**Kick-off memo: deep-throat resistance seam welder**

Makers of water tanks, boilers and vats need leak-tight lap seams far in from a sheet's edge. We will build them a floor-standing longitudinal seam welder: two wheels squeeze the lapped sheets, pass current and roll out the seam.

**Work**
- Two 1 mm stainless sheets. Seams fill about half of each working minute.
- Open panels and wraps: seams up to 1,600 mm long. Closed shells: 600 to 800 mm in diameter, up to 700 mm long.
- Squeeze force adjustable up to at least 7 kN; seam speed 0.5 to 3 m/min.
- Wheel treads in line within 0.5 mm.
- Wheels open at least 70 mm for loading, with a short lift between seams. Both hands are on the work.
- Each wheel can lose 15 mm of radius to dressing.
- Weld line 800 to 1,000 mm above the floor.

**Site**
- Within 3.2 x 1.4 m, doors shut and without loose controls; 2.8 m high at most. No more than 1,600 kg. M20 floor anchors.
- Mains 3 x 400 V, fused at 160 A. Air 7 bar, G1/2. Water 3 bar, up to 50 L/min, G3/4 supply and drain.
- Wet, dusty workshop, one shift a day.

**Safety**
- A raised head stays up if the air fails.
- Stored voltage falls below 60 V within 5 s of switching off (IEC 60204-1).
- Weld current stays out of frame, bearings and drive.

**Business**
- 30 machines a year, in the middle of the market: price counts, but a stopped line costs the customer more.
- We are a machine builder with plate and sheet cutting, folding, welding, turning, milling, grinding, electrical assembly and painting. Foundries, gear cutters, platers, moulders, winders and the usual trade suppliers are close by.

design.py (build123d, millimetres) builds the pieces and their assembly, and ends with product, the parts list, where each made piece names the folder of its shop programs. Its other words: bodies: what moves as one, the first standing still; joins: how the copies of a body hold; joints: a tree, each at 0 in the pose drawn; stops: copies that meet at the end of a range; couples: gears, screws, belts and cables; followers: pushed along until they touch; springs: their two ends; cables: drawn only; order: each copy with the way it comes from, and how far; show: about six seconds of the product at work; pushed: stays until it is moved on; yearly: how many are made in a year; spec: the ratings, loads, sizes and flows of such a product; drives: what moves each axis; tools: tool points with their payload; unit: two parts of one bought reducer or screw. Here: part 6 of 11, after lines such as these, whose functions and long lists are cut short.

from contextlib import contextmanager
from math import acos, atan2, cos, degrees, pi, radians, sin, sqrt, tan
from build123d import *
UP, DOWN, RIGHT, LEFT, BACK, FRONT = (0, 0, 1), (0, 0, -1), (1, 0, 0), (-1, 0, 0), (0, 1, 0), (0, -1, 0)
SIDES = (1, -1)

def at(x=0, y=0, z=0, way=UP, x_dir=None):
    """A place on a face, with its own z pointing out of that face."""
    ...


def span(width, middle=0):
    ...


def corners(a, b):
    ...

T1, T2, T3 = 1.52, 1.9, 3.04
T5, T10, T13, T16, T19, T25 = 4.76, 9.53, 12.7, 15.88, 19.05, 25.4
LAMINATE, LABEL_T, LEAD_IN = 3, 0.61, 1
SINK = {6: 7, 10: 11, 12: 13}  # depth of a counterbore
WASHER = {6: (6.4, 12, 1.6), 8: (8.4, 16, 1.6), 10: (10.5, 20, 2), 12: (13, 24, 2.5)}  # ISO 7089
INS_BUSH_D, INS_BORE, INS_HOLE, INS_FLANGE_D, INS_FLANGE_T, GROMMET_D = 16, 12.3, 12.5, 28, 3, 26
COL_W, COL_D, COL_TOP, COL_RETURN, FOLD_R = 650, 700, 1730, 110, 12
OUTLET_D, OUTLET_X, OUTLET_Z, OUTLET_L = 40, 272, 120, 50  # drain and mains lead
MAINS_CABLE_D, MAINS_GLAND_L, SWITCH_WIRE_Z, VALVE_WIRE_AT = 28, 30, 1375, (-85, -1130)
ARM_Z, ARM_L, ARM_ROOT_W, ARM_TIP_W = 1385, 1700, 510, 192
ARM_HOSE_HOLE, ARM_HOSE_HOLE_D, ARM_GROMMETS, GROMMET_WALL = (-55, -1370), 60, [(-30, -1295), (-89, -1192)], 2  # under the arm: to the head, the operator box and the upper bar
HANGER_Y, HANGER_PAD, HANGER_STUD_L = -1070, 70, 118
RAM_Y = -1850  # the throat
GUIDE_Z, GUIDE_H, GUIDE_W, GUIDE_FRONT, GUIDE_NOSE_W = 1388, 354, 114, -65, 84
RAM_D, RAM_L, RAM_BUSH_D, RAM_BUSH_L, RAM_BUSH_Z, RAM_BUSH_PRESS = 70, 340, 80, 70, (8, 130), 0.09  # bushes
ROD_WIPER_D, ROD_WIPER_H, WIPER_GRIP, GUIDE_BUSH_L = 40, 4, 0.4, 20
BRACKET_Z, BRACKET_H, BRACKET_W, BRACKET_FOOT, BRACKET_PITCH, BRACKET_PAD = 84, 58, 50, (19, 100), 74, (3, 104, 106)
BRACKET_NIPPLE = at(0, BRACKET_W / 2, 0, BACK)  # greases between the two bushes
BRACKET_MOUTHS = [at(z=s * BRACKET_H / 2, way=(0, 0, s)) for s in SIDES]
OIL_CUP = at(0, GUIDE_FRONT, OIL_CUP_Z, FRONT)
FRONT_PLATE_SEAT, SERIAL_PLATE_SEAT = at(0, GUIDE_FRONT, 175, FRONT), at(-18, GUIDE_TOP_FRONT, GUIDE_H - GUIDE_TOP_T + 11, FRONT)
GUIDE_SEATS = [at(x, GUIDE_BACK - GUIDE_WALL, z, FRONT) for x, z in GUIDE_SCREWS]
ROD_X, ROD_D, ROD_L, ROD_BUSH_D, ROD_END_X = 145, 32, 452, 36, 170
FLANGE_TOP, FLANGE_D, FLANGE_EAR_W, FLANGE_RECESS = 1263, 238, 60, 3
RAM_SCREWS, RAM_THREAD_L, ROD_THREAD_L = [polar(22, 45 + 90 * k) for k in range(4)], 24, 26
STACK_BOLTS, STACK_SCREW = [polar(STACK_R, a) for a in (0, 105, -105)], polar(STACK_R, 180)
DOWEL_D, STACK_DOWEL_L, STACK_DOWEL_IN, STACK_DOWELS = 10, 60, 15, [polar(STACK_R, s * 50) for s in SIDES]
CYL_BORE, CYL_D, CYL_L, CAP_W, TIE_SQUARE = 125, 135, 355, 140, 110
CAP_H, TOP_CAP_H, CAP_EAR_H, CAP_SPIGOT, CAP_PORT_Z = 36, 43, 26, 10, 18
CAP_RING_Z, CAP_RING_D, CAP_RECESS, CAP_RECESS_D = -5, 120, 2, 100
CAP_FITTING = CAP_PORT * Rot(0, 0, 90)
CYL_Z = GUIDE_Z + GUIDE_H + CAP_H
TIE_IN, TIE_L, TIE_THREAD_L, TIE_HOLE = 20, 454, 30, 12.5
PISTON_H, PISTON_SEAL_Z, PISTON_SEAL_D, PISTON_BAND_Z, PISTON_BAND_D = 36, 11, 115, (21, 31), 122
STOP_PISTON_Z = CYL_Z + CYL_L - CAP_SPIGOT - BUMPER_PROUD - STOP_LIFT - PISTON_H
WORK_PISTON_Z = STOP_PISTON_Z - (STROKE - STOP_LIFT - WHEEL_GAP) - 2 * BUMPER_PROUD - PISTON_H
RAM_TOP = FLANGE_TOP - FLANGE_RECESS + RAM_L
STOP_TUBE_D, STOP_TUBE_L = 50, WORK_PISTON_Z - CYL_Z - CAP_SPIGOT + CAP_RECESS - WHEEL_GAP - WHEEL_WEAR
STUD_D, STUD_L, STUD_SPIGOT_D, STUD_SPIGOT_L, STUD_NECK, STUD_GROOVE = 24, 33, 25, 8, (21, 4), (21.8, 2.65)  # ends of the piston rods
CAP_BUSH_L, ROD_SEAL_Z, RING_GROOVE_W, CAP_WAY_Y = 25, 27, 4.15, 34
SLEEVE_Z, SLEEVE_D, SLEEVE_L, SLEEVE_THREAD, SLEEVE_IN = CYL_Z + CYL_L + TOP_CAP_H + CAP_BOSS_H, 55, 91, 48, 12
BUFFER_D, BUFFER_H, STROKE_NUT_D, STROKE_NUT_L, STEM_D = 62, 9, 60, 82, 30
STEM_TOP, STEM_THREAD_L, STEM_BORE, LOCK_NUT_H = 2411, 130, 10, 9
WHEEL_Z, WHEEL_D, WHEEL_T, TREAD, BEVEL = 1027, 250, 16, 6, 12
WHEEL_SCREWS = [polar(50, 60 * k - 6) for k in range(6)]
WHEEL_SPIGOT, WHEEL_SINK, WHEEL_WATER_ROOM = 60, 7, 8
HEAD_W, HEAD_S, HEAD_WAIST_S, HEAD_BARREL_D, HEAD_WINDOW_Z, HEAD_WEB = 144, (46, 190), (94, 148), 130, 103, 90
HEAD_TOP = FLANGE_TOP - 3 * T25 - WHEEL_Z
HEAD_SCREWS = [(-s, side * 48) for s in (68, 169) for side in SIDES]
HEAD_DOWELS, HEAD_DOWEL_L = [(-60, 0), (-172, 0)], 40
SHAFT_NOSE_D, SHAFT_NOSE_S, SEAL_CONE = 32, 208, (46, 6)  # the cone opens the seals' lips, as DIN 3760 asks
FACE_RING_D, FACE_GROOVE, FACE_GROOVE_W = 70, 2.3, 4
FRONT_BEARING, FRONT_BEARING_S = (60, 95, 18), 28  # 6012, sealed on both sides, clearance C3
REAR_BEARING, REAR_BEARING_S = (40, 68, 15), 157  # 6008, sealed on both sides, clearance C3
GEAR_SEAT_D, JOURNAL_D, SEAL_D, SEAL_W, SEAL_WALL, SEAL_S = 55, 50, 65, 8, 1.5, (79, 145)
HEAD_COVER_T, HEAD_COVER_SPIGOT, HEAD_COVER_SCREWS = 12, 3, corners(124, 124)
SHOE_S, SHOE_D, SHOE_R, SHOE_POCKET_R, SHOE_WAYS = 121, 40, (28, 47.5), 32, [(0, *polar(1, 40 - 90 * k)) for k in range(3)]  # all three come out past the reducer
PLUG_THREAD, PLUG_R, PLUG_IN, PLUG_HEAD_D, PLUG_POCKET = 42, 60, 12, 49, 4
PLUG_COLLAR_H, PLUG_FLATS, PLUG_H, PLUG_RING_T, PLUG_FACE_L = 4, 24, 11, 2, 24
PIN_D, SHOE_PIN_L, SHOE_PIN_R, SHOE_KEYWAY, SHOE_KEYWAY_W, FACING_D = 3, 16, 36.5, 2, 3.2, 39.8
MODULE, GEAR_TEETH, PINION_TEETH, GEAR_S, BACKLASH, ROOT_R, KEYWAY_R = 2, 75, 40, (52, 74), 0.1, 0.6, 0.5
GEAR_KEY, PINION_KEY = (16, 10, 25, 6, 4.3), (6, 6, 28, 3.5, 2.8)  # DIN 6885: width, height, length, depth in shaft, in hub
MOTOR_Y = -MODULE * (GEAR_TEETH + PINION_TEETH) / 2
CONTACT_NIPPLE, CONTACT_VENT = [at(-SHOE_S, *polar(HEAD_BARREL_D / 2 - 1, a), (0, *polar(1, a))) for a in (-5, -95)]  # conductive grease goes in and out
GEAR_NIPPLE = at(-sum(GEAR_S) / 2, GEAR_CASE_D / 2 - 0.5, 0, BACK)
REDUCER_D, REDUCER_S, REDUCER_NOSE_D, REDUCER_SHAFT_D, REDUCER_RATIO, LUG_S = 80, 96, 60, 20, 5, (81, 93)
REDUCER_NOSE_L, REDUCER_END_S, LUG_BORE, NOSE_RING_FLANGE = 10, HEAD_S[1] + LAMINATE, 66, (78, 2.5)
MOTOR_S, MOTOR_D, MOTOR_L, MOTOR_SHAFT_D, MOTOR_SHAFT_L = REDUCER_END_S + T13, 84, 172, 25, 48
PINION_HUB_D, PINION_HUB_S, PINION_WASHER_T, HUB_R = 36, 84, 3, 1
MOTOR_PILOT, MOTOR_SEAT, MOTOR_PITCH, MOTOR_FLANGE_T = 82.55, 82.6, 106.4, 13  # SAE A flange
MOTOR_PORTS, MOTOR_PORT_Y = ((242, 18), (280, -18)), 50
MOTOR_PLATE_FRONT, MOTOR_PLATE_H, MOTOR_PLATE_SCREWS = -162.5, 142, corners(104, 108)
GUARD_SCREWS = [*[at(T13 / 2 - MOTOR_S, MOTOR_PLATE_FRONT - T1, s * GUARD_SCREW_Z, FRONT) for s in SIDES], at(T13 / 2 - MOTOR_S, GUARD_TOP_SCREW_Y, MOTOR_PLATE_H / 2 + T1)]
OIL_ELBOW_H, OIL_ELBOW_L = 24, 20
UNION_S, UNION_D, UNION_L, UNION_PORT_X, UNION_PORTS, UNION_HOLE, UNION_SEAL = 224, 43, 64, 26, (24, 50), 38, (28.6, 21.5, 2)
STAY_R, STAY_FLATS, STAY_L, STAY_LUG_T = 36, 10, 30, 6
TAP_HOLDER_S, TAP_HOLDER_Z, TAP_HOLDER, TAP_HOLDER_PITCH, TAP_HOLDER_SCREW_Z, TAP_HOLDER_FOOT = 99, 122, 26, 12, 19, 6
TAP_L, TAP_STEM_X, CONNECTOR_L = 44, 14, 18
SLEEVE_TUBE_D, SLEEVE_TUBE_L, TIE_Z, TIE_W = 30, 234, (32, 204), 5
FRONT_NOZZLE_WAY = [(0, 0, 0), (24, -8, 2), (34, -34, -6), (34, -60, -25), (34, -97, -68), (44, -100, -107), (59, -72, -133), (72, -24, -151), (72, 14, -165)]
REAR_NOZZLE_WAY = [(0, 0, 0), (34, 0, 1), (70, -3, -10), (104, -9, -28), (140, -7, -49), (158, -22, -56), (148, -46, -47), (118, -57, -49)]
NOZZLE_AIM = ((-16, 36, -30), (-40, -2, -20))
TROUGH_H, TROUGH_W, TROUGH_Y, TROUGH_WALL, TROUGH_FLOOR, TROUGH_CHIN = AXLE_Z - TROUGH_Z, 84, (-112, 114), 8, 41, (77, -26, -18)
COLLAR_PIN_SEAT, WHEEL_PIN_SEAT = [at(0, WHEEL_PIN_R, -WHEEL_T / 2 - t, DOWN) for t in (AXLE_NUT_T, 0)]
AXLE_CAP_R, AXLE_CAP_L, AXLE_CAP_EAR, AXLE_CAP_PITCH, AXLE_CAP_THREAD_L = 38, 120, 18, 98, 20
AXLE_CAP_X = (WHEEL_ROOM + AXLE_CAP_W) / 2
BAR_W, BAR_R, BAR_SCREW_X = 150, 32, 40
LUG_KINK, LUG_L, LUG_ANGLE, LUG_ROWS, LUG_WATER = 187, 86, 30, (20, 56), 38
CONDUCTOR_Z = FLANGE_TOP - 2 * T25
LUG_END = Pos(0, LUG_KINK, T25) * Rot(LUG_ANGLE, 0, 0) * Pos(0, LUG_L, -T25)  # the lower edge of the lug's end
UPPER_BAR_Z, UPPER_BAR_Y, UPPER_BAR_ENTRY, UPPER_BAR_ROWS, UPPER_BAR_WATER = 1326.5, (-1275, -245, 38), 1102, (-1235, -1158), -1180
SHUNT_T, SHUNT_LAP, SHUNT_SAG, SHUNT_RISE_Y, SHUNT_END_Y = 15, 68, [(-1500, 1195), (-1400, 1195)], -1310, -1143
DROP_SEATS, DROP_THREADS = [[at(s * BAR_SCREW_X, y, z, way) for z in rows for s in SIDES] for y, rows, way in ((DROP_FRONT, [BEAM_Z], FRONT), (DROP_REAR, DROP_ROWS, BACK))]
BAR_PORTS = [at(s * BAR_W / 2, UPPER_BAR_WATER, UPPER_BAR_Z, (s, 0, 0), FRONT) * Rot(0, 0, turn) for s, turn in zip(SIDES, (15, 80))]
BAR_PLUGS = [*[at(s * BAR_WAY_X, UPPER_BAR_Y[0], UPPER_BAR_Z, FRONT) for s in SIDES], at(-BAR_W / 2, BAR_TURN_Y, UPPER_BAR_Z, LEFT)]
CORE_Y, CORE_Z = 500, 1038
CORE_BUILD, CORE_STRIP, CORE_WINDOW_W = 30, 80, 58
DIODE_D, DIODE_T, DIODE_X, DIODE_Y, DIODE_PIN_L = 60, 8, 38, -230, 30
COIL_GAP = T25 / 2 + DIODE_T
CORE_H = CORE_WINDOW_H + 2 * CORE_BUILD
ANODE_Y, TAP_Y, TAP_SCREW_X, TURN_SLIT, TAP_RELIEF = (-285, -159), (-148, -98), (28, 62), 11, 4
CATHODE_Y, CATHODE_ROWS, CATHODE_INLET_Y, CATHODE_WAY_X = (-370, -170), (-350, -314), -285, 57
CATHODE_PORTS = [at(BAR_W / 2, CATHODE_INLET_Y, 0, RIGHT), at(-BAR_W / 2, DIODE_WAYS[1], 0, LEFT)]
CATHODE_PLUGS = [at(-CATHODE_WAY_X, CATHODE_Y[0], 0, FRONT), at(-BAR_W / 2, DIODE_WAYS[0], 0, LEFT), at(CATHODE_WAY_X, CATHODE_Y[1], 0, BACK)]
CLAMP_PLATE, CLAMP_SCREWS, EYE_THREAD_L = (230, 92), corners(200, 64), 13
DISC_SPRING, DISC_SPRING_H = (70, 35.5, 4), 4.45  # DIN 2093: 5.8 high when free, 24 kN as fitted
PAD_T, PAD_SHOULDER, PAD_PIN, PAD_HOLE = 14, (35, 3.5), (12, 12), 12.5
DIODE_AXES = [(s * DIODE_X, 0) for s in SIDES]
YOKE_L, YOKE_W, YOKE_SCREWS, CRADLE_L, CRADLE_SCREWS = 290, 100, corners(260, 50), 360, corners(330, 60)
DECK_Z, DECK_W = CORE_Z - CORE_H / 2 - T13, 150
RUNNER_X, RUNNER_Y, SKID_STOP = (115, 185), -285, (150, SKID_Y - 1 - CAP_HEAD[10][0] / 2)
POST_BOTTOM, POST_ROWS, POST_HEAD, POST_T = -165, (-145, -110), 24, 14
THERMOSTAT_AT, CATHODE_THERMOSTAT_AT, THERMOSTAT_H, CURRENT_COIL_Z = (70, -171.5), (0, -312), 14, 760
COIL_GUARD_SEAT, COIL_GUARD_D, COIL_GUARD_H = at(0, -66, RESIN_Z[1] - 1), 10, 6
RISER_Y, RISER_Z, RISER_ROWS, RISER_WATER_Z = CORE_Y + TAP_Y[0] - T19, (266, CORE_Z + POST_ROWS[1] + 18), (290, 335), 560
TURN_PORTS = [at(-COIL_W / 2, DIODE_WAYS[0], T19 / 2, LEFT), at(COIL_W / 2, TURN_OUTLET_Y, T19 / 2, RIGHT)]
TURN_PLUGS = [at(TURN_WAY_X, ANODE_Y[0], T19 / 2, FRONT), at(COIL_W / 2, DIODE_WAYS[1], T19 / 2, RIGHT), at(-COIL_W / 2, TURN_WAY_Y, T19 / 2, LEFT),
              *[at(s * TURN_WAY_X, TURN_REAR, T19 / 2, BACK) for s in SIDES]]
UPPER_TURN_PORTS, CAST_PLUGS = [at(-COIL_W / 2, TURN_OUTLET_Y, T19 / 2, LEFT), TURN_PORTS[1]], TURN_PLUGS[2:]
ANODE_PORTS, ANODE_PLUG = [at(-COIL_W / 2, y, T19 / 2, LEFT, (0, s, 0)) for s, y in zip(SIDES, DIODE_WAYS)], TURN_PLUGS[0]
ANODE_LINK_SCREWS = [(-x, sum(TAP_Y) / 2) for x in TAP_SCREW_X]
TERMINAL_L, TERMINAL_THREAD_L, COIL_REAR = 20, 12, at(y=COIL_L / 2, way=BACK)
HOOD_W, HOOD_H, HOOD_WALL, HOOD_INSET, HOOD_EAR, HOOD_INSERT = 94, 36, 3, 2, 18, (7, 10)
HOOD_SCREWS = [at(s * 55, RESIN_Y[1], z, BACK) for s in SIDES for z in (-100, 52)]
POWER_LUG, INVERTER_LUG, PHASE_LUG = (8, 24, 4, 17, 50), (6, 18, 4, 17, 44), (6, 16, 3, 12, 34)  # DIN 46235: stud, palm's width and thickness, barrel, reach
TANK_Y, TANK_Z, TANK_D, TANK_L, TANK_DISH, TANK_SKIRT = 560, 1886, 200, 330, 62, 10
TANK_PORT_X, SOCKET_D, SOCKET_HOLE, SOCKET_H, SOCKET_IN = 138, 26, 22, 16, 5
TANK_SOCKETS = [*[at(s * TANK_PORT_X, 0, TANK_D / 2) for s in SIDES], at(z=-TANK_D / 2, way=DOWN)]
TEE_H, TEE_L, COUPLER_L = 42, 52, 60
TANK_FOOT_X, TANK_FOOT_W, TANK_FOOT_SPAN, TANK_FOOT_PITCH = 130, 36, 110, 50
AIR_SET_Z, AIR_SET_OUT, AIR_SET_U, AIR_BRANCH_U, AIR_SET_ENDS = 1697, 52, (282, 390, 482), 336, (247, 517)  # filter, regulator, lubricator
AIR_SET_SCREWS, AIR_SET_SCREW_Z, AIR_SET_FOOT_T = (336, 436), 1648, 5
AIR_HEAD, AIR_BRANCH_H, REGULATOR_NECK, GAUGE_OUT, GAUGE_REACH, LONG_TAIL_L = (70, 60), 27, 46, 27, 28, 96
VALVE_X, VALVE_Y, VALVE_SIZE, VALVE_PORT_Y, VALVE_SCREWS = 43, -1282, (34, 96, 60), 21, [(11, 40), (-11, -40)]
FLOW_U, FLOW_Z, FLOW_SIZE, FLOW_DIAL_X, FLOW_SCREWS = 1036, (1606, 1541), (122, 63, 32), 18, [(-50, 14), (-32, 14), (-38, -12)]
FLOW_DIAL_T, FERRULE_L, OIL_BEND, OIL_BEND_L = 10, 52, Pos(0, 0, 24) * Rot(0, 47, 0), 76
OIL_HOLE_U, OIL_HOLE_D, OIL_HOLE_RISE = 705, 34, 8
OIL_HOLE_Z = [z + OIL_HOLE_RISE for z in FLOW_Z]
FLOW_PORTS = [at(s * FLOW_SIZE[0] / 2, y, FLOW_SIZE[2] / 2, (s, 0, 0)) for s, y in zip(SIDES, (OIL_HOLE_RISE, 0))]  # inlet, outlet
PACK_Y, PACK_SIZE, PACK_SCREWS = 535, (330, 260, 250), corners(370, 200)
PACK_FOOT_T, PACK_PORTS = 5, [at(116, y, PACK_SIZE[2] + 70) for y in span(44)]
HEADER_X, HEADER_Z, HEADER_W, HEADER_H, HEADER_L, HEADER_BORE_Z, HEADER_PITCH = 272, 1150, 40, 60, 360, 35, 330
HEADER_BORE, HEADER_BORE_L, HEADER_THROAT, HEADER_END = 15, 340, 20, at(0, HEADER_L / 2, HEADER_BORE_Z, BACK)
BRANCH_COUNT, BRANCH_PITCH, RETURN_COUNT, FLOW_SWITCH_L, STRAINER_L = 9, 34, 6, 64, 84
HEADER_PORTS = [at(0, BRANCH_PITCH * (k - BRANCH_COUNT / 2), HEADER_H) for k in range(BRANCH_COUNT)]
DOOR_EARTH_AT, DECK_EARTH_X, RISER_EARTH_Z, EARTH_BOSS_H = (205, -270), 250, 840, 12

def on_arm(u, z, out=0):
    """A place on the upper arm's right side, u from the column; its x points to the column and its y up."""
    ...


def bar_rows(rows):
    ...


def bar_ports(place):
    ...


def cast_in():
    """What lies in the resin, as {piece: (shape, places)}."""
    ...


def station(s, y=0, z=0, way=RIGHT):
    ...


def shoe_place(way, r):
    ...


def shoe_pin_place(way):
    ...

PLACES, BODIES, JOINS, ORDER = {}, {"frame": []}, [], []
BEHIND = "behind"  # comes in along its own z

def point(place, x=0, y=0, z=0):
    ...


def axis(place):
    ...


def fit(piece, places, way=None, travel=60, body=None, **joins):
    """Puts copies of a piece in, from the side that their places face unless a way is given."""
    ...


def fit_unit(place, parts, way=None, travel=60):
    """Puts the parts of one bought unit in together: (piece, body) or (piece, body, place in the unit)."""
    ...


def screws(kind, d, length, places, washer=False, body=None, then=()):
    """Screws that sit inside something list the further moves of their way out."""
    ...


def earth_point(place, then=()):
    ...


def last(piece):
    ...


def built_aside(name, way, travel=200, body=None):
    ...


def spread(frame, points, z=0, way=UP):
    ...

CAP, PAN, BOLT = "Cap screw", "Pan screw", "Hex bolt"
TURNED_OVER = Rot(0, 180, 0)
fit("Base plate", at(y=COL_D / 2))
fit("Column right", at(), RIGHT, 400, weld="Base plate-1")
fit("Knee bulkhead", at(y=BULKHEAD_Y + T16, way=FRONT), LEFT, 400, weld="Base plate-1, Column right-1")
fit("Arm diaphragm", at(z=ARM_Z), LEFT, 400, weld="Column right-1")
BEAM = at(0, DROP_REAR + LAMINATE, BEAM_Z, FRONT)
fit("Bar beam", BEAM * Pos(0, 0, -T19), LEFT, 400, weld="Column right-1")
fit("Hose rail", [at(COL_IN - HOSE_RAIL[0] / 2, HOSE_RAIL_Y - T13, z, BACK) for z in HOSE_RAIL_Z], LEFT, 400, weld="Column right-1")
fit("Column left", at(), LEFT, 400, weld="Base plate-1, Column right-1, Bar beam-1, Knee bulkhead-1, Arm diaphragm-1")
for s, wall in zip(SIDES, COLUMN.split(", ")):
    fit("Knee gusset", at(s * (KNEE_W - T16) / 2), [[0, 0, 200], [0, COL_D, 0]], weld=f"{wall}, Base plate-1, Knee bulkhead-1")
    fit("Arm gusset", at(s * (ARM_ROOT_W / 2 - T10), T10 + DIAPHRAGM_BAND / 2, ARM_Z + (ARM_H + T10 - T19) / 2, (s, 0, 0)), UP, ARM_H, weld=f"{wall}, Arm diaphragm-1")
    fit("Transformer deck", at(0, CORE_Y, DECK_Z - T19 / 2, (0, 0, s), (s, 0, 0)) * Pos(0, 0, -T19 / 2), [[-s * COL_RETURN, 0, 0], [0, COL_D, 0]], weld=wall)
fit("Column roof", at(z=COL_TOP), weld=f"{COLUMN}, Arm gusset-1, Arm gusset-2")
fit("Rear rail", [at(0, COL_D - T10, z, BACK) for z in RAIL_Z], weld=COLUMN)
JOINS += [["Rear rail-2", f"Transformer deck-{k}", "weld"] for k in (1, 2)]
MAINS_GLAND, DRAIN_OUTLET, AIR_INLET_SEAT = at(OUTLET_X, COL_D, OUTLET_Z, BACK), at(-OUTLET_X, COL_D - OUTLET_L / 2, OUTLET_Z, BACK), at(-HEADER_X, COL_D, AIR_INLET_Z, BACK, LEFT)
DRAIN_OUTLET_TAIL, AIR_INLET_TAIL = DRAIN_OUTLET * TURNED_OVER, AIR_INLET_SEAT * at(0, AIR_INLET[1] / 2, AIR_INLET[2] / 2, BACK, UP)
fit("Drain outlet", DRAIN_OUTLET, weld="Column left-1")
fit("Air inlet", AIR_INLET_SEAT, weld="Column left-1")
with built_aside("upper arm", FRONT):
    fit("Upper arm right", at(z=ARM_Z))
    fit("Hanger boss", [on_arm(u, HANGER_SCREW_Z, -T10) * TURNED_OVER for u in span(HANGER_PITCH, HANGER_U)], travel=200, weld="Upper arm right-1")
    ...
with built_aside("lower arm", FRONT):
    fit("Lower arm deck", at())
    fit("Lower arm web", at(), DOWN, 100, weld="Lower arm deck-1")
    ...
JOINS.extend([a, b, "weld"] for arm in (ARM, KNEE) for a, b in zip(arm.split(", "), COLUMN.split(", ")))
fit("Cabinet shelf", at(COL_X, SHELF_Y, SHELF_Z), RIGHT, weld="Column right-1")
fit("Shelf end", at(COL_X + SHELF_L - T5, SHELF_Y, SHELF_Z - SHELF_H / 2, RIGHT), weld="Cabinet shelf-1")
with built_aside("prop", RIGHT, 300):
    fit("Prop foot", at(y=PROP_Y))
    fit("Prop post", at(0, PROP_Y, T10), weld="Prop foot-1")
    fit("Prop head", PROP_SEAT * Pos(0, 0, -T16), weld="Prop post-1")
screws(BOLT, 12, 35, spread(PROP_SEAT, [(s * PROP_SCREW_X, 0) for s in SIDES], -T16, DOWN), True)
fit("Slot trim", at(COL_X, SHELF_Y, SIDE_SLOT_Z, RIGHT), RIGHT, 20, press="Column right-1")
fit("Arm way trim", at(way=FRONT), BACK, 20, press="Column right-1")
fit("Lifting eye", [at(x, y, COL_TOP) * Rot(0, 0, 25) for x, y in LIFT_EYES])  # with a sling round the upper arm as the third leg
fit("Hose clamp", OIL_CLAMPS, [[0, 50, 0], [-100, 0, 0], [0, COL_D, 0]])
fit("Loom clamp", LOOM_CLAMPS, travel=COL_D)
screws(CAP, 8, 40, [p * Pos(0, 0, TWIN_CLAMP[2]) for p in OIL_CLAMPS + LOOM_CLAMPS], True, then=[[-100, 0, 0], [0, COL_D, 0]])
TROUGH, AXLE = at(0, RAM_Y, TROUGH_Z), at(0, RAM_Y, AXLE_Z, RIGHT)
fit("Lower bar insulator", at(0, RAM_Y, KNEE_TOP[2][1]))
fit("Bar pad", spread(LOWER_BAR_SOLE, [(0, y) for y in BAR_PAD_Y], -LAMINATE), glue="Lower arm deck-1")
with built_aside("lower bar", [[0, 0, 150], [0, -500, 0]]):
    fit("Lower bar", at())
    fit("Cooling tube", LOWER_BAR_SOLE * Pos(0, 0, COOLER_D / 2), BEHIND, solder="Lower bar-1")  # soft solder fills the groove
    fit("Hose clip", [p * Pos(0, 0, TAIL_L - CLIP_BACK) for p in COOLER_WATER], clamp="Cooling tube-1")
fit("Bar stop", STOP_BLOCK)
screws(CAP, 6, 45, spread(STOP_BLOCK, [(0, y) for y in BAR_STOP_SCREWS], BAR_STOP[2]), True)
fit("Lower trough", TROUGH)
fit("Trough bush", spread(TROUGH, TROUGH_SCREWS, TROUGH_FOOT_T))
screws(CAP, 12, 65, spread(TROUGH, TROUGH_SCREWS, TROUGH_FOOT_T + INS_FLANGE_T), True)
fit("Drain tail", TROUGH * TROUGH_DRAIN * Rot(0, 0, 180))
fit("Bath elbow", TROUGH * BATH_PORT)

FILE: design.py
with built_aside("lower wheel", UP, body="lower wheel"):
    fit("Lower axle", AXLE)
    fit("Wheel pin", AXLE * COLLAR_PIN_SEAT * at(z=-0.5, way=DOWN), press="Lower axle-1")
    fit("Lower wheel", AXLE)
    fit("Axle nut", AXLE * Pos(0, 0, WHEEL_T / 2))  # with thread locker
fit("Axle cap", spread(TROUGH, [(s * AXLE_CAP_X, 0) for s in SIDES], TROUGH_H), travel=120)
screws(CAP, 8, 35, spread(TROUGH, corners(2 * AXLE_CAP_X, AXLE_CAP_PITCH), TROUGH_H + AXLE_CAP_EAR), True)
fit("Grease nipple", spread(TROUGH, [(s * AXLE_CAP_X, 0) for s in SIDES], TROUGH_H + AXLE_CAP_R - 1))
fit("Riser bar", at(y=RISER_Y), [[0, 20, 0], [0, 0, -150], [0, 500, 0]])
CURRENT_COIL = at(0, RISER_Y + T19 / 2, CURRENT_COIL_Z)
fit("Current coil", CURRENT_COIL, [[0, 0, 300], [0, 500, 0]], clamp="Riser bar-1")
screws(CAP, 12, 40, [at(x, RISER_Y + T19, z, BACK) for x, z in bar_rows(RISER_ROWS)], True)
RISER_EARTH = at(0, RISER_Y + T19, RISER_EARTH_Z, BACK, LEFT)
earth_point(RISER_EARTH)
RISER_WATER = bar_ports(at(0, RISER_Y + T19 / 2, RISER_WATER_Z))
for s, place in zip(SIDES, RISER_WATER):
    fit("Water tail", place, [[s * 15, 0, 0], [0, 500, 0]])

# Transformer and rectifier
CORE = at(0, CORE_Y, CORE_Z)
CORE_X, TAP_MIDDLE, ANODE_TOP = CORE_WINDOW_W / 2 + CORE_BUILD, sum(TAP_Y) / 2, COIL_GAP + T19
RECTIFIER, CLAMP_Z = CORE * Pos(0, DIODE_Y), ANODE_TOP + LAMINATE + PAD_T + DISC_SPRING_H
IN_RESIN = {name: [CORE * place for place in places] for name, (_, places) in cast_in().items()}
LOWER_TURN, UPPER_TURN = IN_RESIN["Secondary turn"] + IN_RESIN["Upper turn"]
screws(CAP, 10, 20, [at(s * SKID_STOP[0], CORE_Y + SKID_STOP[1], DECK_Z) for s in SIDES], then=[[0, 0, 20], [0, COL_D, 0]])  # their heads stop the skids

# The crane lifts the tap post over the rear rail and sets the skids down on the runners, with its hook still outside the column; the unit is pushed the rest of the way
with built_aside("transformer", [[0, 250, 0], [0, 0, 50], [0, 450, 0]]):
    fit("Core cradle", CORE * Pos(0, 0, -CORE_H / 2 - T13))
    for s in SIDES:
        fit("Core half", CORE * Pos(s * CORE_X, 0) * TURNED_OVER, UP, 100)
    with built_aside("winding", UP, 150):
        # The pancakes are silver-soldered to their links and terminals in the mould; the turns slide in between them, and the whole is cast
        for place in IN_RESIN["Primary coil"]:
            fit("Primary coil", place)
        fit("Middle link", IN_RESIN["Middle link"], solder="Primary coil-2, Primary coil-3")
        for k, (outer, inner) in enumerate(((1, 2), (4, 3))):
            fit("Coil link", IN_RESIN["Coil link"][k], solder=f"Primary coil-{outer}, Primary coil-{inner}")
            fit("Coil terminal", IN_RESIN["Coil terminal"][k], solder=f"Primary coil-{outer}")
        for k, (name, turn) in enumerate((("lower turn", "Secondary turn"), ("upper turn", "Upper turn"))):
            with built_aside(name, FRONT):
                fit(turn, IN_RESIN[turn])
                for place, way in zip(IN_RESIN["Coil spacer"][4 * k:], (BEHIND, BEHIND, None, None)):
                    fit("Coil spacer", place, way, glue=last(turn))
        # The centre tap is bolted up while the turns are still free, and so sets their distance
        fit("Tap link", CORE * Pos(0, TAP_MIDDLE), FRONT, 200)
        screws(CAP, 10, 40, spread(CORE, [(x, TAP_MIDDLE) for x in TAP_SCREW_X], ANODE_TOP), True)
        fit("Tap post", CORE, DOWN)
        screws(CAP, 10, 65, spread(CORE, [(-x, TAP_MIDDLE) for x in TAP_SCREW_X], -ANODE_TOP - POST_HEAD, DOWN), True)
        fit("Cover insert", IN_RESIN["Cover insert"])
        fit("Coil casting", CORE, "poured", overmould=", ".join(f"{name}-{k + 1}" for name, places in IN_RESIN.items() for k in range(len(places))))
        fit("Water plug", [LOWER_TURN * p for p in TURN_PLUGS] + [UPPER_TURN * p for p in CAST_PLUGS])
    JOINS += [["Coil casting-1", f"Core half-{k}", "glue"] for k in (1, 2)]
    fit("Core sleeve", CORE, travel=150, glue="Coil casting-1")
    for k, s in enumerate(SIDES, 1):
        fit("Core half", CORE * Pos(s * CORE_X, 0), travel=100, glue=f"Core half-{k}")
    fit("Core yoke", CORE * Pos(0, 0, CORE_H / 2))
    screws(CAP, 10, 220, spread(CORE, YOKE_SCREWS, CORE_H / 2 + T19), True)
    # The rectifier is stacked from above, each layer on the one before; the pins centre the diodes
    fit("Diode", spread(RECTIFIER, DIODE_AXES, -COIL_GAP))
    with built_aside("cathode", UP):
        fit("Cathode plate", CORE)
        fit("Water plug", [CORE * p for p in CATHODE_PLUGS])
        fit("Diode pin", spread(RECTIFIER, DIODE_AXES, -DIODE_PIN_L / 2), press="Cathode plate-1")
    fit("Diode", spread(RECTIFIER, DIODE_AXES, T25 / 2))
    with built_aside("anode", UP):
        fit("Anode plate", UPPER_TURN)
        fit("Water plug", UPPER_TURN * ANODE_PLUG)
        fit("Diode pin", spread(RECTIFIER, DIODE_AXES, COIL_GAP - (DIODE_PIN_L - T25) / 2), press="Anode plate-1")
    fit("Anode link", CORE * Pos(0, 0, ANODE_TOP), travel=100)
    screws(BOLT, 10, 35, spread(CORE, ANODE_LINK_SCREWS, ANODE_TOP + SHUNT_T), True)
    LOWER_TURN_WATER, CATHODE_WATER, UPPER_TURN_WATER, ANODE_WATER = [[place * p for p in mouths] for place, mouths in (
        (LOWER_TURN, TURN_PORTS), (CORE, CATHODE_PORTS), (UPPER_TURN, UPPER_TURN_PORTS), (UPPER_TURN, ANODE_PORTS))]
    fit("Water tail", LOWER_TURN_WATER + CATHODE_WATER + UPPER_TURN_WATER + ANODE_WATER)
    THERMOSTATS = [UPPER_TURN * at(*THERMOSTAT_AT, T19), CORE * at(*CATHODE_THERMOSTAT_AT, T25 / 2), LOWER_TURN * at(*THERMOSTAT_AT, T19)]
    fit("Thermostat", THERMOSTATS)
    fit("Coil thermostat", CORE * COIL_GUARD_SEAT, glue="Coil casting-1")
    # The four screws are drawn down evenly, until all four springs have their fitted height
    LOWER_STACK, UPPER_STACK = RECTIFIER * at(way=DOWN), RECTIFIER * at(z=SHUNT_T)
    for side, clamp in ((LOWER_STACK, "Lower diode clamp"), (UPPER_STACK, "Upper diode clamp")):
        fit("Clamp insulator", side * Pos(0, 0, ANODE_TOP))
        fit("Pressure pad", spread(side, DIODE_AXES, ANODE_TOP + LAMINATE))
        fit("Disc spring", spread(side, DIODE_AXES, CLAMP_Z - DISC_SPRING_H))
        fit(clamp, side * Pos(0, 0, CLAMP_Z))
    screws(CAP, 10, 180, spread(UPPER_STACK, CLAMP_SCREWS, CLAMP_Z + T25), True)
    fit("Transformer eye", [CORE * Pos(0, 0, CORE_H / 2 + T19), UPPER_STACK * Pos(0, 0, CLAMP_Z + T25)])
    PRIMARY_LUGS = [p * Pos(0, 0, TERMINAL_L) * Rot(0, 0, 90) for p in IN_RESIN["Coil terminal"]]
    fit("Power lug", PRIMARY_LUGS)
    screws(BOLT, 8, 16, [p * Pos(0, 0, POWER_LUG[2]) for p in PRIMARY_LUGS], True)
    fit("Terminal cover", CORE, BACK)
    screws(PAN, 4, 10, [CORE * p * Pos(0, 0, HOOD_WALL) for p in HOOD_SCREWS])
FRAME_EARTH, BOND_EARTH = DECK_EARTHS = [at(s * DECK_EARTH_X, CORE_Y, DECK_Z, x_dir=FRONT) for s in SIDES]
for s, place in zip(SIDES, DECK_EARTHS):
    earth_point(place, [[0, 0, 400], [-s * DECK_EARTH_X, 0, 0], [0, 400, 0]])
screws(CAP, 10, 30, spread(CORE, CRADLE_SCREWS, -CORE_H / 2), True, then=[[0, 0, 280], [0, 500, 0]])
screws(CAP, 12, 35, [at(x, RISER_Y, CORE_Z + z, FRONT) for x, z in bar_rows(POST_ROWS)], True)

# Upper bar: it hangs on its beam and its hanger before the foil link joins it to the rectifier
HANGER_SEATS = [at(0, HANGER_Y, UPPER_BAR_Z + s * T19 / 2, (0, 0, s)) for s in SIDES]
fit("Beam insulator", BEAM, travel=100)
fit("Upper bar", at(), FRONT, 300)
fit("Beam bush", DROP_SEATS)
screws(CAP, 12, 45, [p * Pos(0, 0, INS_FLANGE_T) for p in DROP_SEATS], True)
fit("Hanger bush", HANGER_SEATS[0], [[0, 0, 15], [200, 0, 0]])
fit("Washer M12", HANGER_SEATS[0] * Pos(0, 0, INS_FLANGE_T), RIGHT, 200)
fit("Nut M12", HANGER_SEATS[0] * Pos(0, 0, INS_FLANGE_T + WASHER[12][2]), RIGHT, 200)
fit("Hanger stud", at(0, HANGER_Y, ARM_Z + T10 + T19), DOWN, 130)
fit("Hanger bush", HANGER_SEATS[1])
fit("Washer M12", HANGER_SEATS[1] * Pos(0, 0, INS_FLANGE_T))
fit("Nut M12", HANGER_SEATS[1] * Pos(0, 0, INS_FLANGE_T + WASHER[12][2]))
BY_WINDOW = [[0, 0, -250], [0, -400, 0]]
fit("Cathode link", at(), [[0, 2, -2], *BY_WINDOW])
screws(BOLT, 10, 40, spread(CORE, bar_rows(CATHODE_ROWS), -T25 / 2 - SHUNT_T, DOWN), True, then=BY_WINDOW)
screws(BOLT, 10, 35, [p * Pos(0, 0, SHUNT_T) for p in DROP_THREADS], True, then=BY_WINDOW)
fit("Water elbow", BAR_PORTS)
fit("Water plug", BAR_PLUGS)
LOOM_EXIT, BAR_HOSE_EXIT = spread(at(), ARM_GROMMETS, ARM_Z, DOWN)
fit("Grommet", [LOOM_EXIT, BAR_HOSE_EXIT], travel=15, press="Upper arm left-1")
fit("Hose grommet", at(*ARM_HOSE_HOLE, ARM_Z, DOWN), travel=15, press="Upper arm left-1")

# Ram housing, ram and cylinder; the rods' studs and the flange's screws go in with thread locker
# The screws of the guide rods and their brackets are tightened last, with the ram pushed right up
GUIDE, FLANGE = at(0, RAM_Y, GUIDE_Z), at(0, RAM_Y, FLANGE_TOP)
BOTTOM_CAP, TOP_CAP = at(0, RAM_Y, CYL_Z) * TURNED_OVER, at(0, RAM_Y, CYL_Z + CYL_L)
WORK_PISTON, STOP_PISTON = at(0, RAM_Y, WORK_PISTON_Z), at(0, RAM_Y, STOP_PISTON_Z + PISTON_H, DOWN)
NOSE_SEATS = [GUIDE * p for p in GUIDE_SEATS]
fit("Nose insulator", at(0, -ARM_L - T19, GUIDE_Z + GUIDE_H / 2, FRONT))
with built_aside("ram housing", FRONT):
    fit("Ram housing", GUIDE)
    fit("Ram bush", [GUIDE * at(z=RAM_BUSH_Z[0] + RAM_BUSH_L, way=DOWN), GUIDE * at(z=RAM_BUSH_Z[1])], travel=GUIDE_H, press="Ram housing-1")
    fit("Ram wiper", GUIDE * TURNED_OVER, press="Ram housing-1")
    fit("Oil cup", GUIDE * OIL_CUP)
    fit("Front plate", GUIDE * FRONT_PLATE_SEAT, glue="Ram housing-1")
    fit("Serial plate", GUIDE * SERIAL_PLATE_SEAT, glue="Ram housing-1")
fit("Nose bush", NOSE_SEATS)
screws(CAP, 12, 55, [p * Pos(0, 0, INS_FLANGE_T) for p in NOSE_SEATS], True)
for s in SIDES:
    bracket = GUIDE * at(s * ROD_X, 0, BRACKET_Z, (0, 0, s), (s, 0, 0))
    fit("Guide bracket", bracket, (s, 0, 0))
    fit("Guide bush", [bracket * p * Pos(0, 0, -ROD_WIPER_H - GUIDE_BUSH_L) for p in BRACKET_MOUTHS], travel=30, press=last("Guide bracket"))
    fit("Rod wiper", [bracket * p for p in BRACKET_MOUTHS], travel=10, press=last("Guide bracket"))
    screws(CAP, 10, 35, [GUIDE * at(s * (GUIDE_W / 2 + BRACKET_FOOT[0]), y, BRACKET_Z, (s, 0, 0)) for y in span(BRACKET_PITCH)], True)
    fit("Grease nipple", bracket * BRACKET_NIPPLE, travel=20)
# The piston rod is tightened into the ram by its flats on the bench (300 N m, high-strength locker), and both are lowered in from above: the flats never pass a seal
# The piston takes 80 N m and a weak locker, so that it comes off alone, and the bottom cap after it, when seals are changed
with built_aside("ram", UP, 500, "ram"):
    fit("Ram", FLANGE * Pos(0, 0, -FLANGE_RECESS))
    fit("Piston rod", at(0, RAM_Y, RAM_TOP))
with built_aside("ram flange", [[0, 0, -280], [0, -400, 0]], body="ram"):
    fit("Ram flange", FLANGE)
    fit("Guide rod", spread(FLANGE, [(s * ROD_X, 0) for s in SIDES], -FLANGE_RECESS))
    screws(CAP, 12, 30, spread(FLANGE, [(s * ROD_X, 0) for s in SIDES], SINK[12] - T25, DOWN))
screws(CAP, 10, 30, spread(FLANGE, RAM_SCREWS, SINK[10] - T25, DOWN), body="ram", then=[[0, 0, -30], [0, -400, 0]])


def dress_cap(piece, place, fitting):
    fit(piece, place)
    fit("Rod bush", place * Pos(0, 0, CAP_RECESS - CAP_SPIGOT), BEHIND, press=last(piece))
    fit("Rod ring", place * Pos(0, 0, ROD_SEAL_Z))
    fit("Cap ring", place * Pos(0, 0, CAP_RING_Z), BEHIND)
    fit(fitting, place * CAP_FITTING)


def dress_piston(place):
    fit("Piston", place)
    fit("Piston ring", place * Pos(0, 0, PISTON_SEAL_Z))
    fit("Wear band", place * Pos(0, 0, PISTON_BAND_Z[0]), "wound")
    fit("Piston bumper", place * Pos(0, 0, PISTON_H - CAP_RECESS), glue=last("Piston"))


with built_aside("bottom cap", UP, 300):
    dress_cap("Bottom cap", BOTTOM_CAP, "Holding valve")
fit("Stud ring", WORK_PISTON * Pos(0, 0, STUD_SPIGOT_L / 2), body="ram")
with built_aside("work piston", UP, 300, "ram"):
    dress_piston(WORK_PISTON)
    fit("Stop tube", WORK_PISTON * Pos(0, 0, -STOP_TUBE_L), BEHIND, glue="Piston-1")
fit("Cylinder tube", at(0, RAM_Y, CYL_Z), travel=300)
with built_aside("stop piston", UP, 200, "stop piston"):
    fit("Stop rod", at(0, RAM_Y, STOP_PISTON_Z + PISTON_H))
    fit("Stud ring", STOP_PISTON * Pos(0, 0, STUD_SPIGOT_L / 2))
    dress_piston(STOP_PISTON)
with built_aside("top cap", UP, 350):
    dress_cap("Top cap", TOP_CAP, "Air tail")
    fit("Piston bumper", TOP_CAP * at(z=CAP_RECESS - CAP_SPIGOT, way=DOWN), glue="Top cap-1")
    fit("Stop sleeve", at(0, RAM_Y, SLEEVE_Z))
    fit("Stop buffer", at(0, RAM_Y, SLEEVE_Z + SLEEVE_L), glue="Stop sleeve-1")
TIES = corners(TIE_SQUARE, TIE_SQUARE)
STROKE_NUT, STEM_ELBOW = at(0, RAM_Y, SLEEVE_Z + SLEEVE_L + BUFFER_H), at(0, RAM_Y, STEM_TOP, x_dir=BACK)
fit("Tie rod", spread(GUIDE, TIES, GUIDE_H - TIE_IN), travel=TIE_L + 10)
fit("Washer M12", spread(TOP_CAP, TIES, CAP_EAR_H))
fit("Nut M12", spread(TOP_CAP, TIES, CAP_EAR_H + WASHER[12][2]))
fit("Stroke nut", STROKE_NUT, travel=130, body="stroke nut")
fit("Stroke lock nut", STROKE_NUT * Pos(0, 0, STROKE_NUT_L), body="lock nut")
fit("Air elbow", STEM_ELBOW, body="stop piston")

# Upper head; the screws of wheel, pinion and motor go in with thread locker. It is run under the flange on a lift table, and dowels keep the treads in line
HEAD, CONDUCTOR = at(0, RAM_Y, WHEEL_Z), at(0, RAM_Y, CONDUCTOR_Z)


def on_shaft(s=0, y=0):
    return HEAD * station(s, y, way=LEFT)


with built_aside("upper head", LEFT, 500, "ram"):
    fit("Head housing", HEAD)
    fit("Shaft seal", [on_shaft(SEAL_S[0] + SEAL_W), HEAD * station(SEAL_S[1])], BEHIND, press="Head housing-1")  # both lips face the contact grease
    fit("Shoe pin", [HEAD * shoe_pin_place(way) * Pos(0, 0, -SHOE_PIN_L) for way in SHOE_WAYS], press="Head housing-1")
    fit("Rear liner", on_shaft(REAR_BEARING_S), glue="Head housing-1")
    fit("Nose ring", on_shaft(LUG_S[1], MOTOR_Y), press="Head housing-1")
    with built_aside("wheel shaft", RIGHT):
        fit("Head cover", on_shaft())
        fit("Front liner", on_shaft(FRONT_BEARING_S), glue="Head cover-1")
        fit_unit(on_shaft(FRONT_BEARING_S), [("Front bearing outer", "ram"), ("Front bearing inner", "upper wheel")])
        fit("Wheel shaft", on_shaft(), RIGHT, 200, "upper wheel", press="Front bearing inner-1")
        fit("Gear key", on_shaft() * at(GEAR_SEAT_D / 2 - GEAR_KEY[3], 0, (HEAD_S[0] + GEAR_S[1]) / 2, RIGHT, UP), [[0, 8, 0], [-30, 0, 0], [0, 80, 0]], body="upper wheel")
        fit("Wheel gear", on_shaft(), travel=160, body="upper wheel", press="Wheel shaft-1")
    screws(CAP, 8, 25, [HEAD * station(HEAD_S[0] - HEAD_COVER_T, y, z) for y, z in HEAD_COVER_SCREWS])
    fit_unit(on_shaft(REAR_BEARING_S), [("Rear bearing outer", "ram"), ("Rear bearing inner", "upper wheel")])
    JOINS.append(["Rear bearing inner-1", "Wheel shaft-1", "press"])
    fit("Shaft nut", on_shaft(REAR_BEARING_S + REAR_BEARING[2]), body="upper wheel")
    fit("Bearing retainer", on_shaft(REAR_BEARING_S + REAR_BEARING[2]))
    for k, way in enumerate(SHOE_WAYS, 1):
        with built_aside(f"shoe {k}", way, 80):
            fit("Contact shoe", HEAD * shoe_place(way, 0))
            fit("Silver facing", HEAD * shoe_place(way, 0), BEHIND, solder=last("Contact shoe"))
            fit("Contact band", HEAD * shoe_place(way, 0), "wound")
        fit("Shoe spring", HEAD * shoe_place(way, SHOE_POCKET_R))
        fit("Plug ring", HEAD * shoe_place(way, PLUG_R - PLUG_RING_T))
        fit("Shoe plug", HEAD * shoe_place(way, PLUG_R))
    fit("Grease nipple", [HEAD * GEAR_NIPPLE, HEAD * CONTACT_NIPPLE], travel=20)
    fit("Grease vent", HEAD * CONTACT_VENT, travel=20)
    fit("Drive insulator", on_shaft(HEAD_S[1]))
    with built_aside("wheel drive", LEFT):
        fit("Motor plate", on_shaft(REDUCER_END_S))
        fit_unit(on_shaft(0, MOTOR_Y), [("Reducer", "ram"), ("Reducer input", "motor shaft"), ("Reducer output", "pinion")], RIGHT)
        fit_unit(on_shaft(MOTOR_S, MOTOR_Y), [("Oil motor", "ram"), ("Motor shaft", "motor shaft")])
        screws(CAP, 12, 40, spread(on_shaft(MOTOR_S, MOTOR_Y), [(0, y) for y in span(MOTOR_PITCH)], MOTOR_FLANGE_T))
    fit("Drive bush", spread(on_shaft(MOTOR_S), MOTOR_PLATE_SCREWS))
    screws(CAP, 10, 40, spread(on_shaft(MOTOR_S), MOTOR_PLATE_SCREWS, INS_FLANGE_T), True)
    fit("Pinion key", on_shaft(0, MOTOR_Y) * at(REDUCER_SHAFT_D / 2 - PINION_KEY[3], 0, (GEAR_S[0] + PINION_HUB_S) / 2, RIGHT, UP), [[0, 5, 0], [6, 0, 0], [0, 0, 40], [0, -80, 0]], body="pinion")
    fit("Pinion", on_shaft(0, MOTOR_Y), RIGHT, 100, "pinion", press="Reducer output-1")
    fit("Pinion washer", HEAD * station(GEAR_S[0], MOTOR_Y), body="pinion")
    screws(PAN, 6, 16, [HEAD * station(GEAR_S[0] - PINION_WASHER_T, MOTOR_Y)], body="pinion")
    with built_aside("drive guard", FRONT, 160):
        fit("Drive guard", HEAD)
        fit("Guard seal", HEAD * Pos(0, 0, MOTOR_PLATE_H / 2 + T1), glue="Drive guard-1")
    screws(PAN, 5, 10, [HEAD * p for p in GUARD_SCREWS])
    fit("Union stay", on_shaft(MOTOR_S) * Pos(0, STAY_R))
    fit("Union seal", on_shaft(SHAFT_NOSE_S), body="upper wheel")
    fit_unit(on_shaft(), [("Water union", "ram", Pos(0, 0, UNION_S)), ("Union rotor", "upper wheel", Pos(0, 0, SHAFT_NOSE_S))], travel=UNION_S)
    UNION_WATER = [on_shaft(UNION_S) * at(UNION_PORT_X, 0, z, RIGHT, UP) for z in UNION_PORTS]
    fit("Water tail", UNION_WATER)
    fit("Face ring", on_shaft(WHEEL_T / 2 + FACE_GROOVE / 2), RIGHT, body="upper wheel")
    fit("Upper wheel", on_shaft(), RIGHT, body="upper wheel")
    screws(CAP, 8, 20, [HEAD * station(WHEEL_SINK - WHEEL_T / 2, y, z) for y, z in WHEEL_SCREWS], body="upper wheel")
    TAPS = [HEAD * at(TAP_HOLDER / 2 - TAP_HOLDER_S, s * (HEAD_W + TAP_HOLDER) / 2, TAP_HOLDER_Z, RIGHT, UP) for s in (-1, 1)]
    FLOOD_TAILS = [seat * at(z=-TAP_HOLDER, way=DOWN, x_dir=FRONT) for seat in TAPS]
    TAP_STEM = at(TAP_STEM_X, 0, TAP_L / 2, RIGHT, DOWN)
    for s, name, seat, tail in zip((-1, 1), ("front tap", "rear tap"), TAPS, FLOOD_TAILS):
        holder = HEAD * at(-TAP_HOLDER_S, s * HEAD_W / 2, TAP_HOLDER_Z, (0, s, 0), (-s, 0, 0))
        with built_aside(name, axis(holder)):
            fit("Tap holder", holder)
            fit("Flood tail", tail)
            fit_unit(seat, [("Water tap", "ram"), ("Water tap lever", name, TAP_STEM)])
        screws(CAP, 5, 16, spread(holder, [(x, TAP_HOLDER_SCREW_Z) for x in span(TAP_HOLDER_PITCH)], TAP_HOLDER_FOOT))
    fit("Head plate", HEAD * Pos(0, 0, HEAD_TOP))
    fit("Head dowel", spread(HEAD, HEAD_DOWELS, HEAD_TOP - HEAD_DOWEL_L / 2), press="Head housing-1, Head plate-1")
    screws(CAP, 12, 35, spread(HEAD, HEAD_SCREWS, HEAD_TOP + T25 - SINK[12]))
    fit("Conductor plate", CONDUCTOR)
fit("Stack dowel", spread(CONDUCTOR, STACK_DOWELS, -STACK_DOWEL_IN), [[0, 0, 3 * T25], [300, 0, 0]], body="ram", press="Ram flange-1, Conductor plate-1, Head plate-1")
screws(CAP, 12, 60, spread(FLANGE, [STACK_SCREW], -SINK[12]), body="ram", then=[[0, 0, 20], [300, -300, 0]])

screws(CAP, 12, 90, spread(FLANGE, STACK_BOLTS, -SINK[12]), body="ram", then=[[0, 0, 20], [300, -300, 0]])
fit("Washer M12", spread(FLANGE, STACK_BOLTS, -3 * T25, DOWN), travel=30, body="ram")
fit("Nut M12", spread(FLANGE, STACK_BOLTS, -3 * T25 - WASHER[12][2], DOWN), travel=28, body="ram")
for seat, side, route, aim in zip(TAPS, ("Front", "Rear"), (FRONT_NOZZLE_WAY, REAR_NOZZLE_WAY), NOZZLE_AIM):
    start = Vector(point(seat, z=TAP_L + CONNECTOR_L))
    nozzle = Location(Plane(start + Vector(route[-1]), Vector(aim).cross(Vector(0.55, -0.8, 0)), aim))
    fit_unit(at(), [("Nozzle connector", "ram", seat * Pos(0, 0, TAP_L)), (f"{side} link hose", "ram", Pos(start)), ("Flare nozzle", "ram", nozzle)], RIGHT, 30)
LUG_WATER_PORTS = [CONDUCTOR * LUG_END * at(s * BAR_W / 2, -LUG_WATER, T25 / 2, (s, 0, 0), BACK) * Rot(0, 0, turn) for s, turn in zip(SIDES, (-6, 133))]
fit("Shunt", CONDUCTOR, DOWN, 150)
screws(BOLT, 10, 40, spread(CONDUCTOR * LUG_END, bar_rows([-y for y in LUG_ROWS]), -SHUNT_T, DOWN), True, "ram")
screws(BOLT, 10, 35, spread(at(), bar_rows(UPPER_BAR_ROWS), UPPER_BAR_Z - T19 / 2 - SHUNT_T, DOWN), True)
fit("Water elbow", LUG_WATER_PORTS, body="ram")
MOTOR_ELBOWS = [HEAD * at(-s, MOTOR_Y - MOTOR_PORT_Y, z, FRONT, UP) for s, z in MOTOR_PORTS]
SLEEVES = [p * at(OIL_ELBOW_L, 0, OIL_ELBOW_H, RIGHT) for p in MOTOR_ELBOWS]
fit("Motor elbow", MOTOR_ELBOWS, body="ram")
for sleeve in SLEEVES:
    fit("Hose sleeve", sleeve, body="ram")
    fit("Sleeve tie", [sleeve * Pos(0, 0, z - TIE_W / 2) for z in TIE_Z], "tied", body="ram", tie=last("Hose sleeve"))

# Oil and water
PACK = at(0, PACK_Y, T19)
PACK_OUTLETS = [PACK * p for p in PACK_PORTS]
fit("Drain tail", DRAIN_OUTLET_TAIL, [[0, -15, 0], [OUTLET_X, 0, 0], [0, 300, 0]])
fit("Mains gland", MAINS_GLAND)
fit("Mains gland nut", MAINS_GLAND * at(z=-T10, way=DOWN), [[0, -15, 0], [-OUTLET_X, 0, 0], [0, 300, 0]])
fit("Power pack", PACK, [[0, 0, 80], [0, 500, 0]])
screws(BOLT, 10, 20, spread(PACK, PACK_SCREWS, PACK_FOOT_T), True, then=[[0, 0, 80], [0, 500, 0]])
fit("Oil hose end", PACK_OUTLETS)
FLOWS = [on_arm(FLOW_U, z) for z in FLOW_Z]
FLOW_DIAL = Pos(FLOW_DIAL_X, 0, FLOW_SIZE[2] + FLOW_DIAL_T)
FLOW_INLETS, FLOW_OUTLETS = [[flow * p for flow in FLOWS] for p in FLOW_PORTS]
for flow, outlet, name in zip(FLOWS, FLOW_OUTLETS, ("feed", "return")):
    with built_aside(f"{name} control", axis(flow)):  # the bend is screwed in on the bench, where it has room to swing
        fit_unit(flow, [("Flow control", "frame"), ("Flow knob", f"{name} knob", FLOW_DIAL)])
        fit("Oil hose bend", outlet)
    screws(CAP, 6, 35, spread(flow, FLOW_SCREWS, FLOW_SIZE[2] - SINK[6]))
fit("Oil grommet", [on_arm(OIL_HOLE_U, z, -T10) * TURNED_OVER for z in OIL_HOLE_Z], BEHIND, 15, press="Upper arm right-1")
fit("Oil hose end", FLOW_INLETS)
OIL_OUTLETS = [p * OIL_BEND for p in FLOW_OUTLETS]
fit("Swivel hose end", OIL_OUTLETS, travel=15)
HEADERS = [at(s * HEADER_X, COL_D - T10, HEADER_Z, FRONT) for s in SIDES]  # supply, return
(BATH_SUPPLY, *SUPPLY), (SPARE_RETURN, *RETURN) = [[header * p for p in HEADER_PORTS] for header in HEADERS]
LOOP_SWITCHES = [RETURN[0], RETURN[RETURN_COUNT - 1]]  # in the two loops that have no thermostat
BRANCHES = [{"Water tail": [BATH_SUPPLY, *SUPPLY]}, {"Loop switch": LOOP_SWITCHES, "Water tail": RETURN[1:RETURN_COUNT - 1], "Water plug": [SPARE_RETURN, *RETURN[RETURN_COUNT:]]}]
for s, header, branches in zip(SIDES, HEADERS, BRANCHES):
    with built_aside("supply header" if s > 0 else "return header", [[0, -10, 0], [0, 0, 200], [-s * 200, 0, 0], [0, 300, 0]]):
        fit("Water header", header)
        fit("Port plug", header * HEADER_END)
        for piece, places in branches.items():
            fit(piece, places)
    screws(CAP, 8, 25, spread(header, [(0, y) for y in span(HEADER_PITCH)], -T10, DOWN), True)
WATER_IN, WATER_OUT = [header * TURNED_OVER for header in HEADERS]
fit("Flow switch", WATER_OUT)
fit("Grommet", at(-HEADER_X, COL_D, SWITCH_WIRE_Z, BACK), press="Column left-1")
fit("Strainer", WATER_IN)
fit("Mains tail", [WATER_IN * Pos(0, 0, STRAINER_L), WATER_OUT * Pos(0, 0, FLOW_SWITCH_L)])

# Air
TANK = at(0, TANK_Y, TANK_Z)
TANK_OUT, TANK_IN, TANK_DRAIN = [TANK * p * Pos(0, 0, SOCKET_H) for p in TANK_SOCKETS]
with built_aside("receiver", UP):
    fit("Receiver shell", TANK)
    fit("Receiver socket", [TANK * p * Pos(0, 0, -SOCKET_IN) for p in TANK_SOCKETS], weld="Receiver shell-1")
    fit("Receiver head", [TANK * at(s * TANK_L / 2, way=(s, 0, 0)) for s in SIDES], weld="Receiver shell-1")
    fit("Receiver foot", [at(s * TANK_FOOT_X, TANK_Y, COL_TOP) for s in SIDES], DOWN, weld="Receiver shell-1")
    fit("Drain cock", TANK_DRAIN)
screws(BOLT, 10, 20, spread(at(0, TANK_Y, COL_TOP), corners(2 * TANK_FOOT_X, TANK_FOOT_PITCH), T5), True)
AIR_TAP, TANK_ELBOW = TANK_IN * at(-TEE_L / 2, 0, TEE_H, LEFT, UP), TANK_OUT * Rot(0, 0, -60)
COUPLER = AIR_TAP * Pos(0, 0, TAP_L)
fit("Inlet tee", TANK_IN)
fit("Safety valve", TANK_IN * at(TEE_L / 2, 0, TEE_H, RIGHT))
fit_unit(AIR_TAP, [("Air tap", "frame"), ("Air tap lever", "air tap", TAP_STEM * Rot(0, 0, 180))])
fit("Air coupler", COUPLER)
AIR_SET = on_arm(AIR_SET_U[1], AIR_SET_Z)
REGULATOR, GAUGE_PORT = at(0, -REGULATOR_NECK, AIR_SET_OUT, FRONT), at(z=AIR_SET_OUT + AIR_HEAD[0] / 2)
AIR_SET_IN = AIR_SET * at(AIR_SET_U[1] - AIR_SET_ENDS[0], 0, AIR_SET_OUT, RIGHT) * Rot(0, 0, 24)
AIR_SET_OUTLET = AIR_SET * at(AIR_SET_U[1] - AIR_SET_ENDS[1], 0, AIR_SET_OUT, LEFT)
AIR_BRANCH = AIR_SET * at(AIR_SET_U[1] - AIR_BRANCH_U, AIR_BRANCH_H, AIR_SET_OUT, BACK, LEFT)
fit_unit(AIR_SET, [("Air set", "frame"), ("Regulator knob", "regulator knob", REGULATOR)])
screws(CAP, 6, 16, [on_arm(u, AIR_SET_SCREW_Z, AIR_SET_FOOT_T) for u in AIR_SET_SCREWS], True)
fit("Gauge elbow", AIR_SET * GAUGE_PORT)
fit_unit(AIR_SET * GAUGE_PORT * at(-GAUGE_REACH, 0, GAUGE_OUT, LEFT, UP), [("Gauge", "frame"), ("Gauge dial", "frame"), ("Gauge window", "frame")], travel=12)
JOINS += [["Gauge dial-1", "Gauge-1", "press"], ["Gauge window-1", "Gauge-1", "press"]]
fit("Air elbow", [TANK_ELBOW, AIR_SET_IN, AIR_BRANCH])
fit("Long air tail", AIR_SET_OUTLET)
VALVE_BASE = at(0, VALVE_Y, COL_TOP)
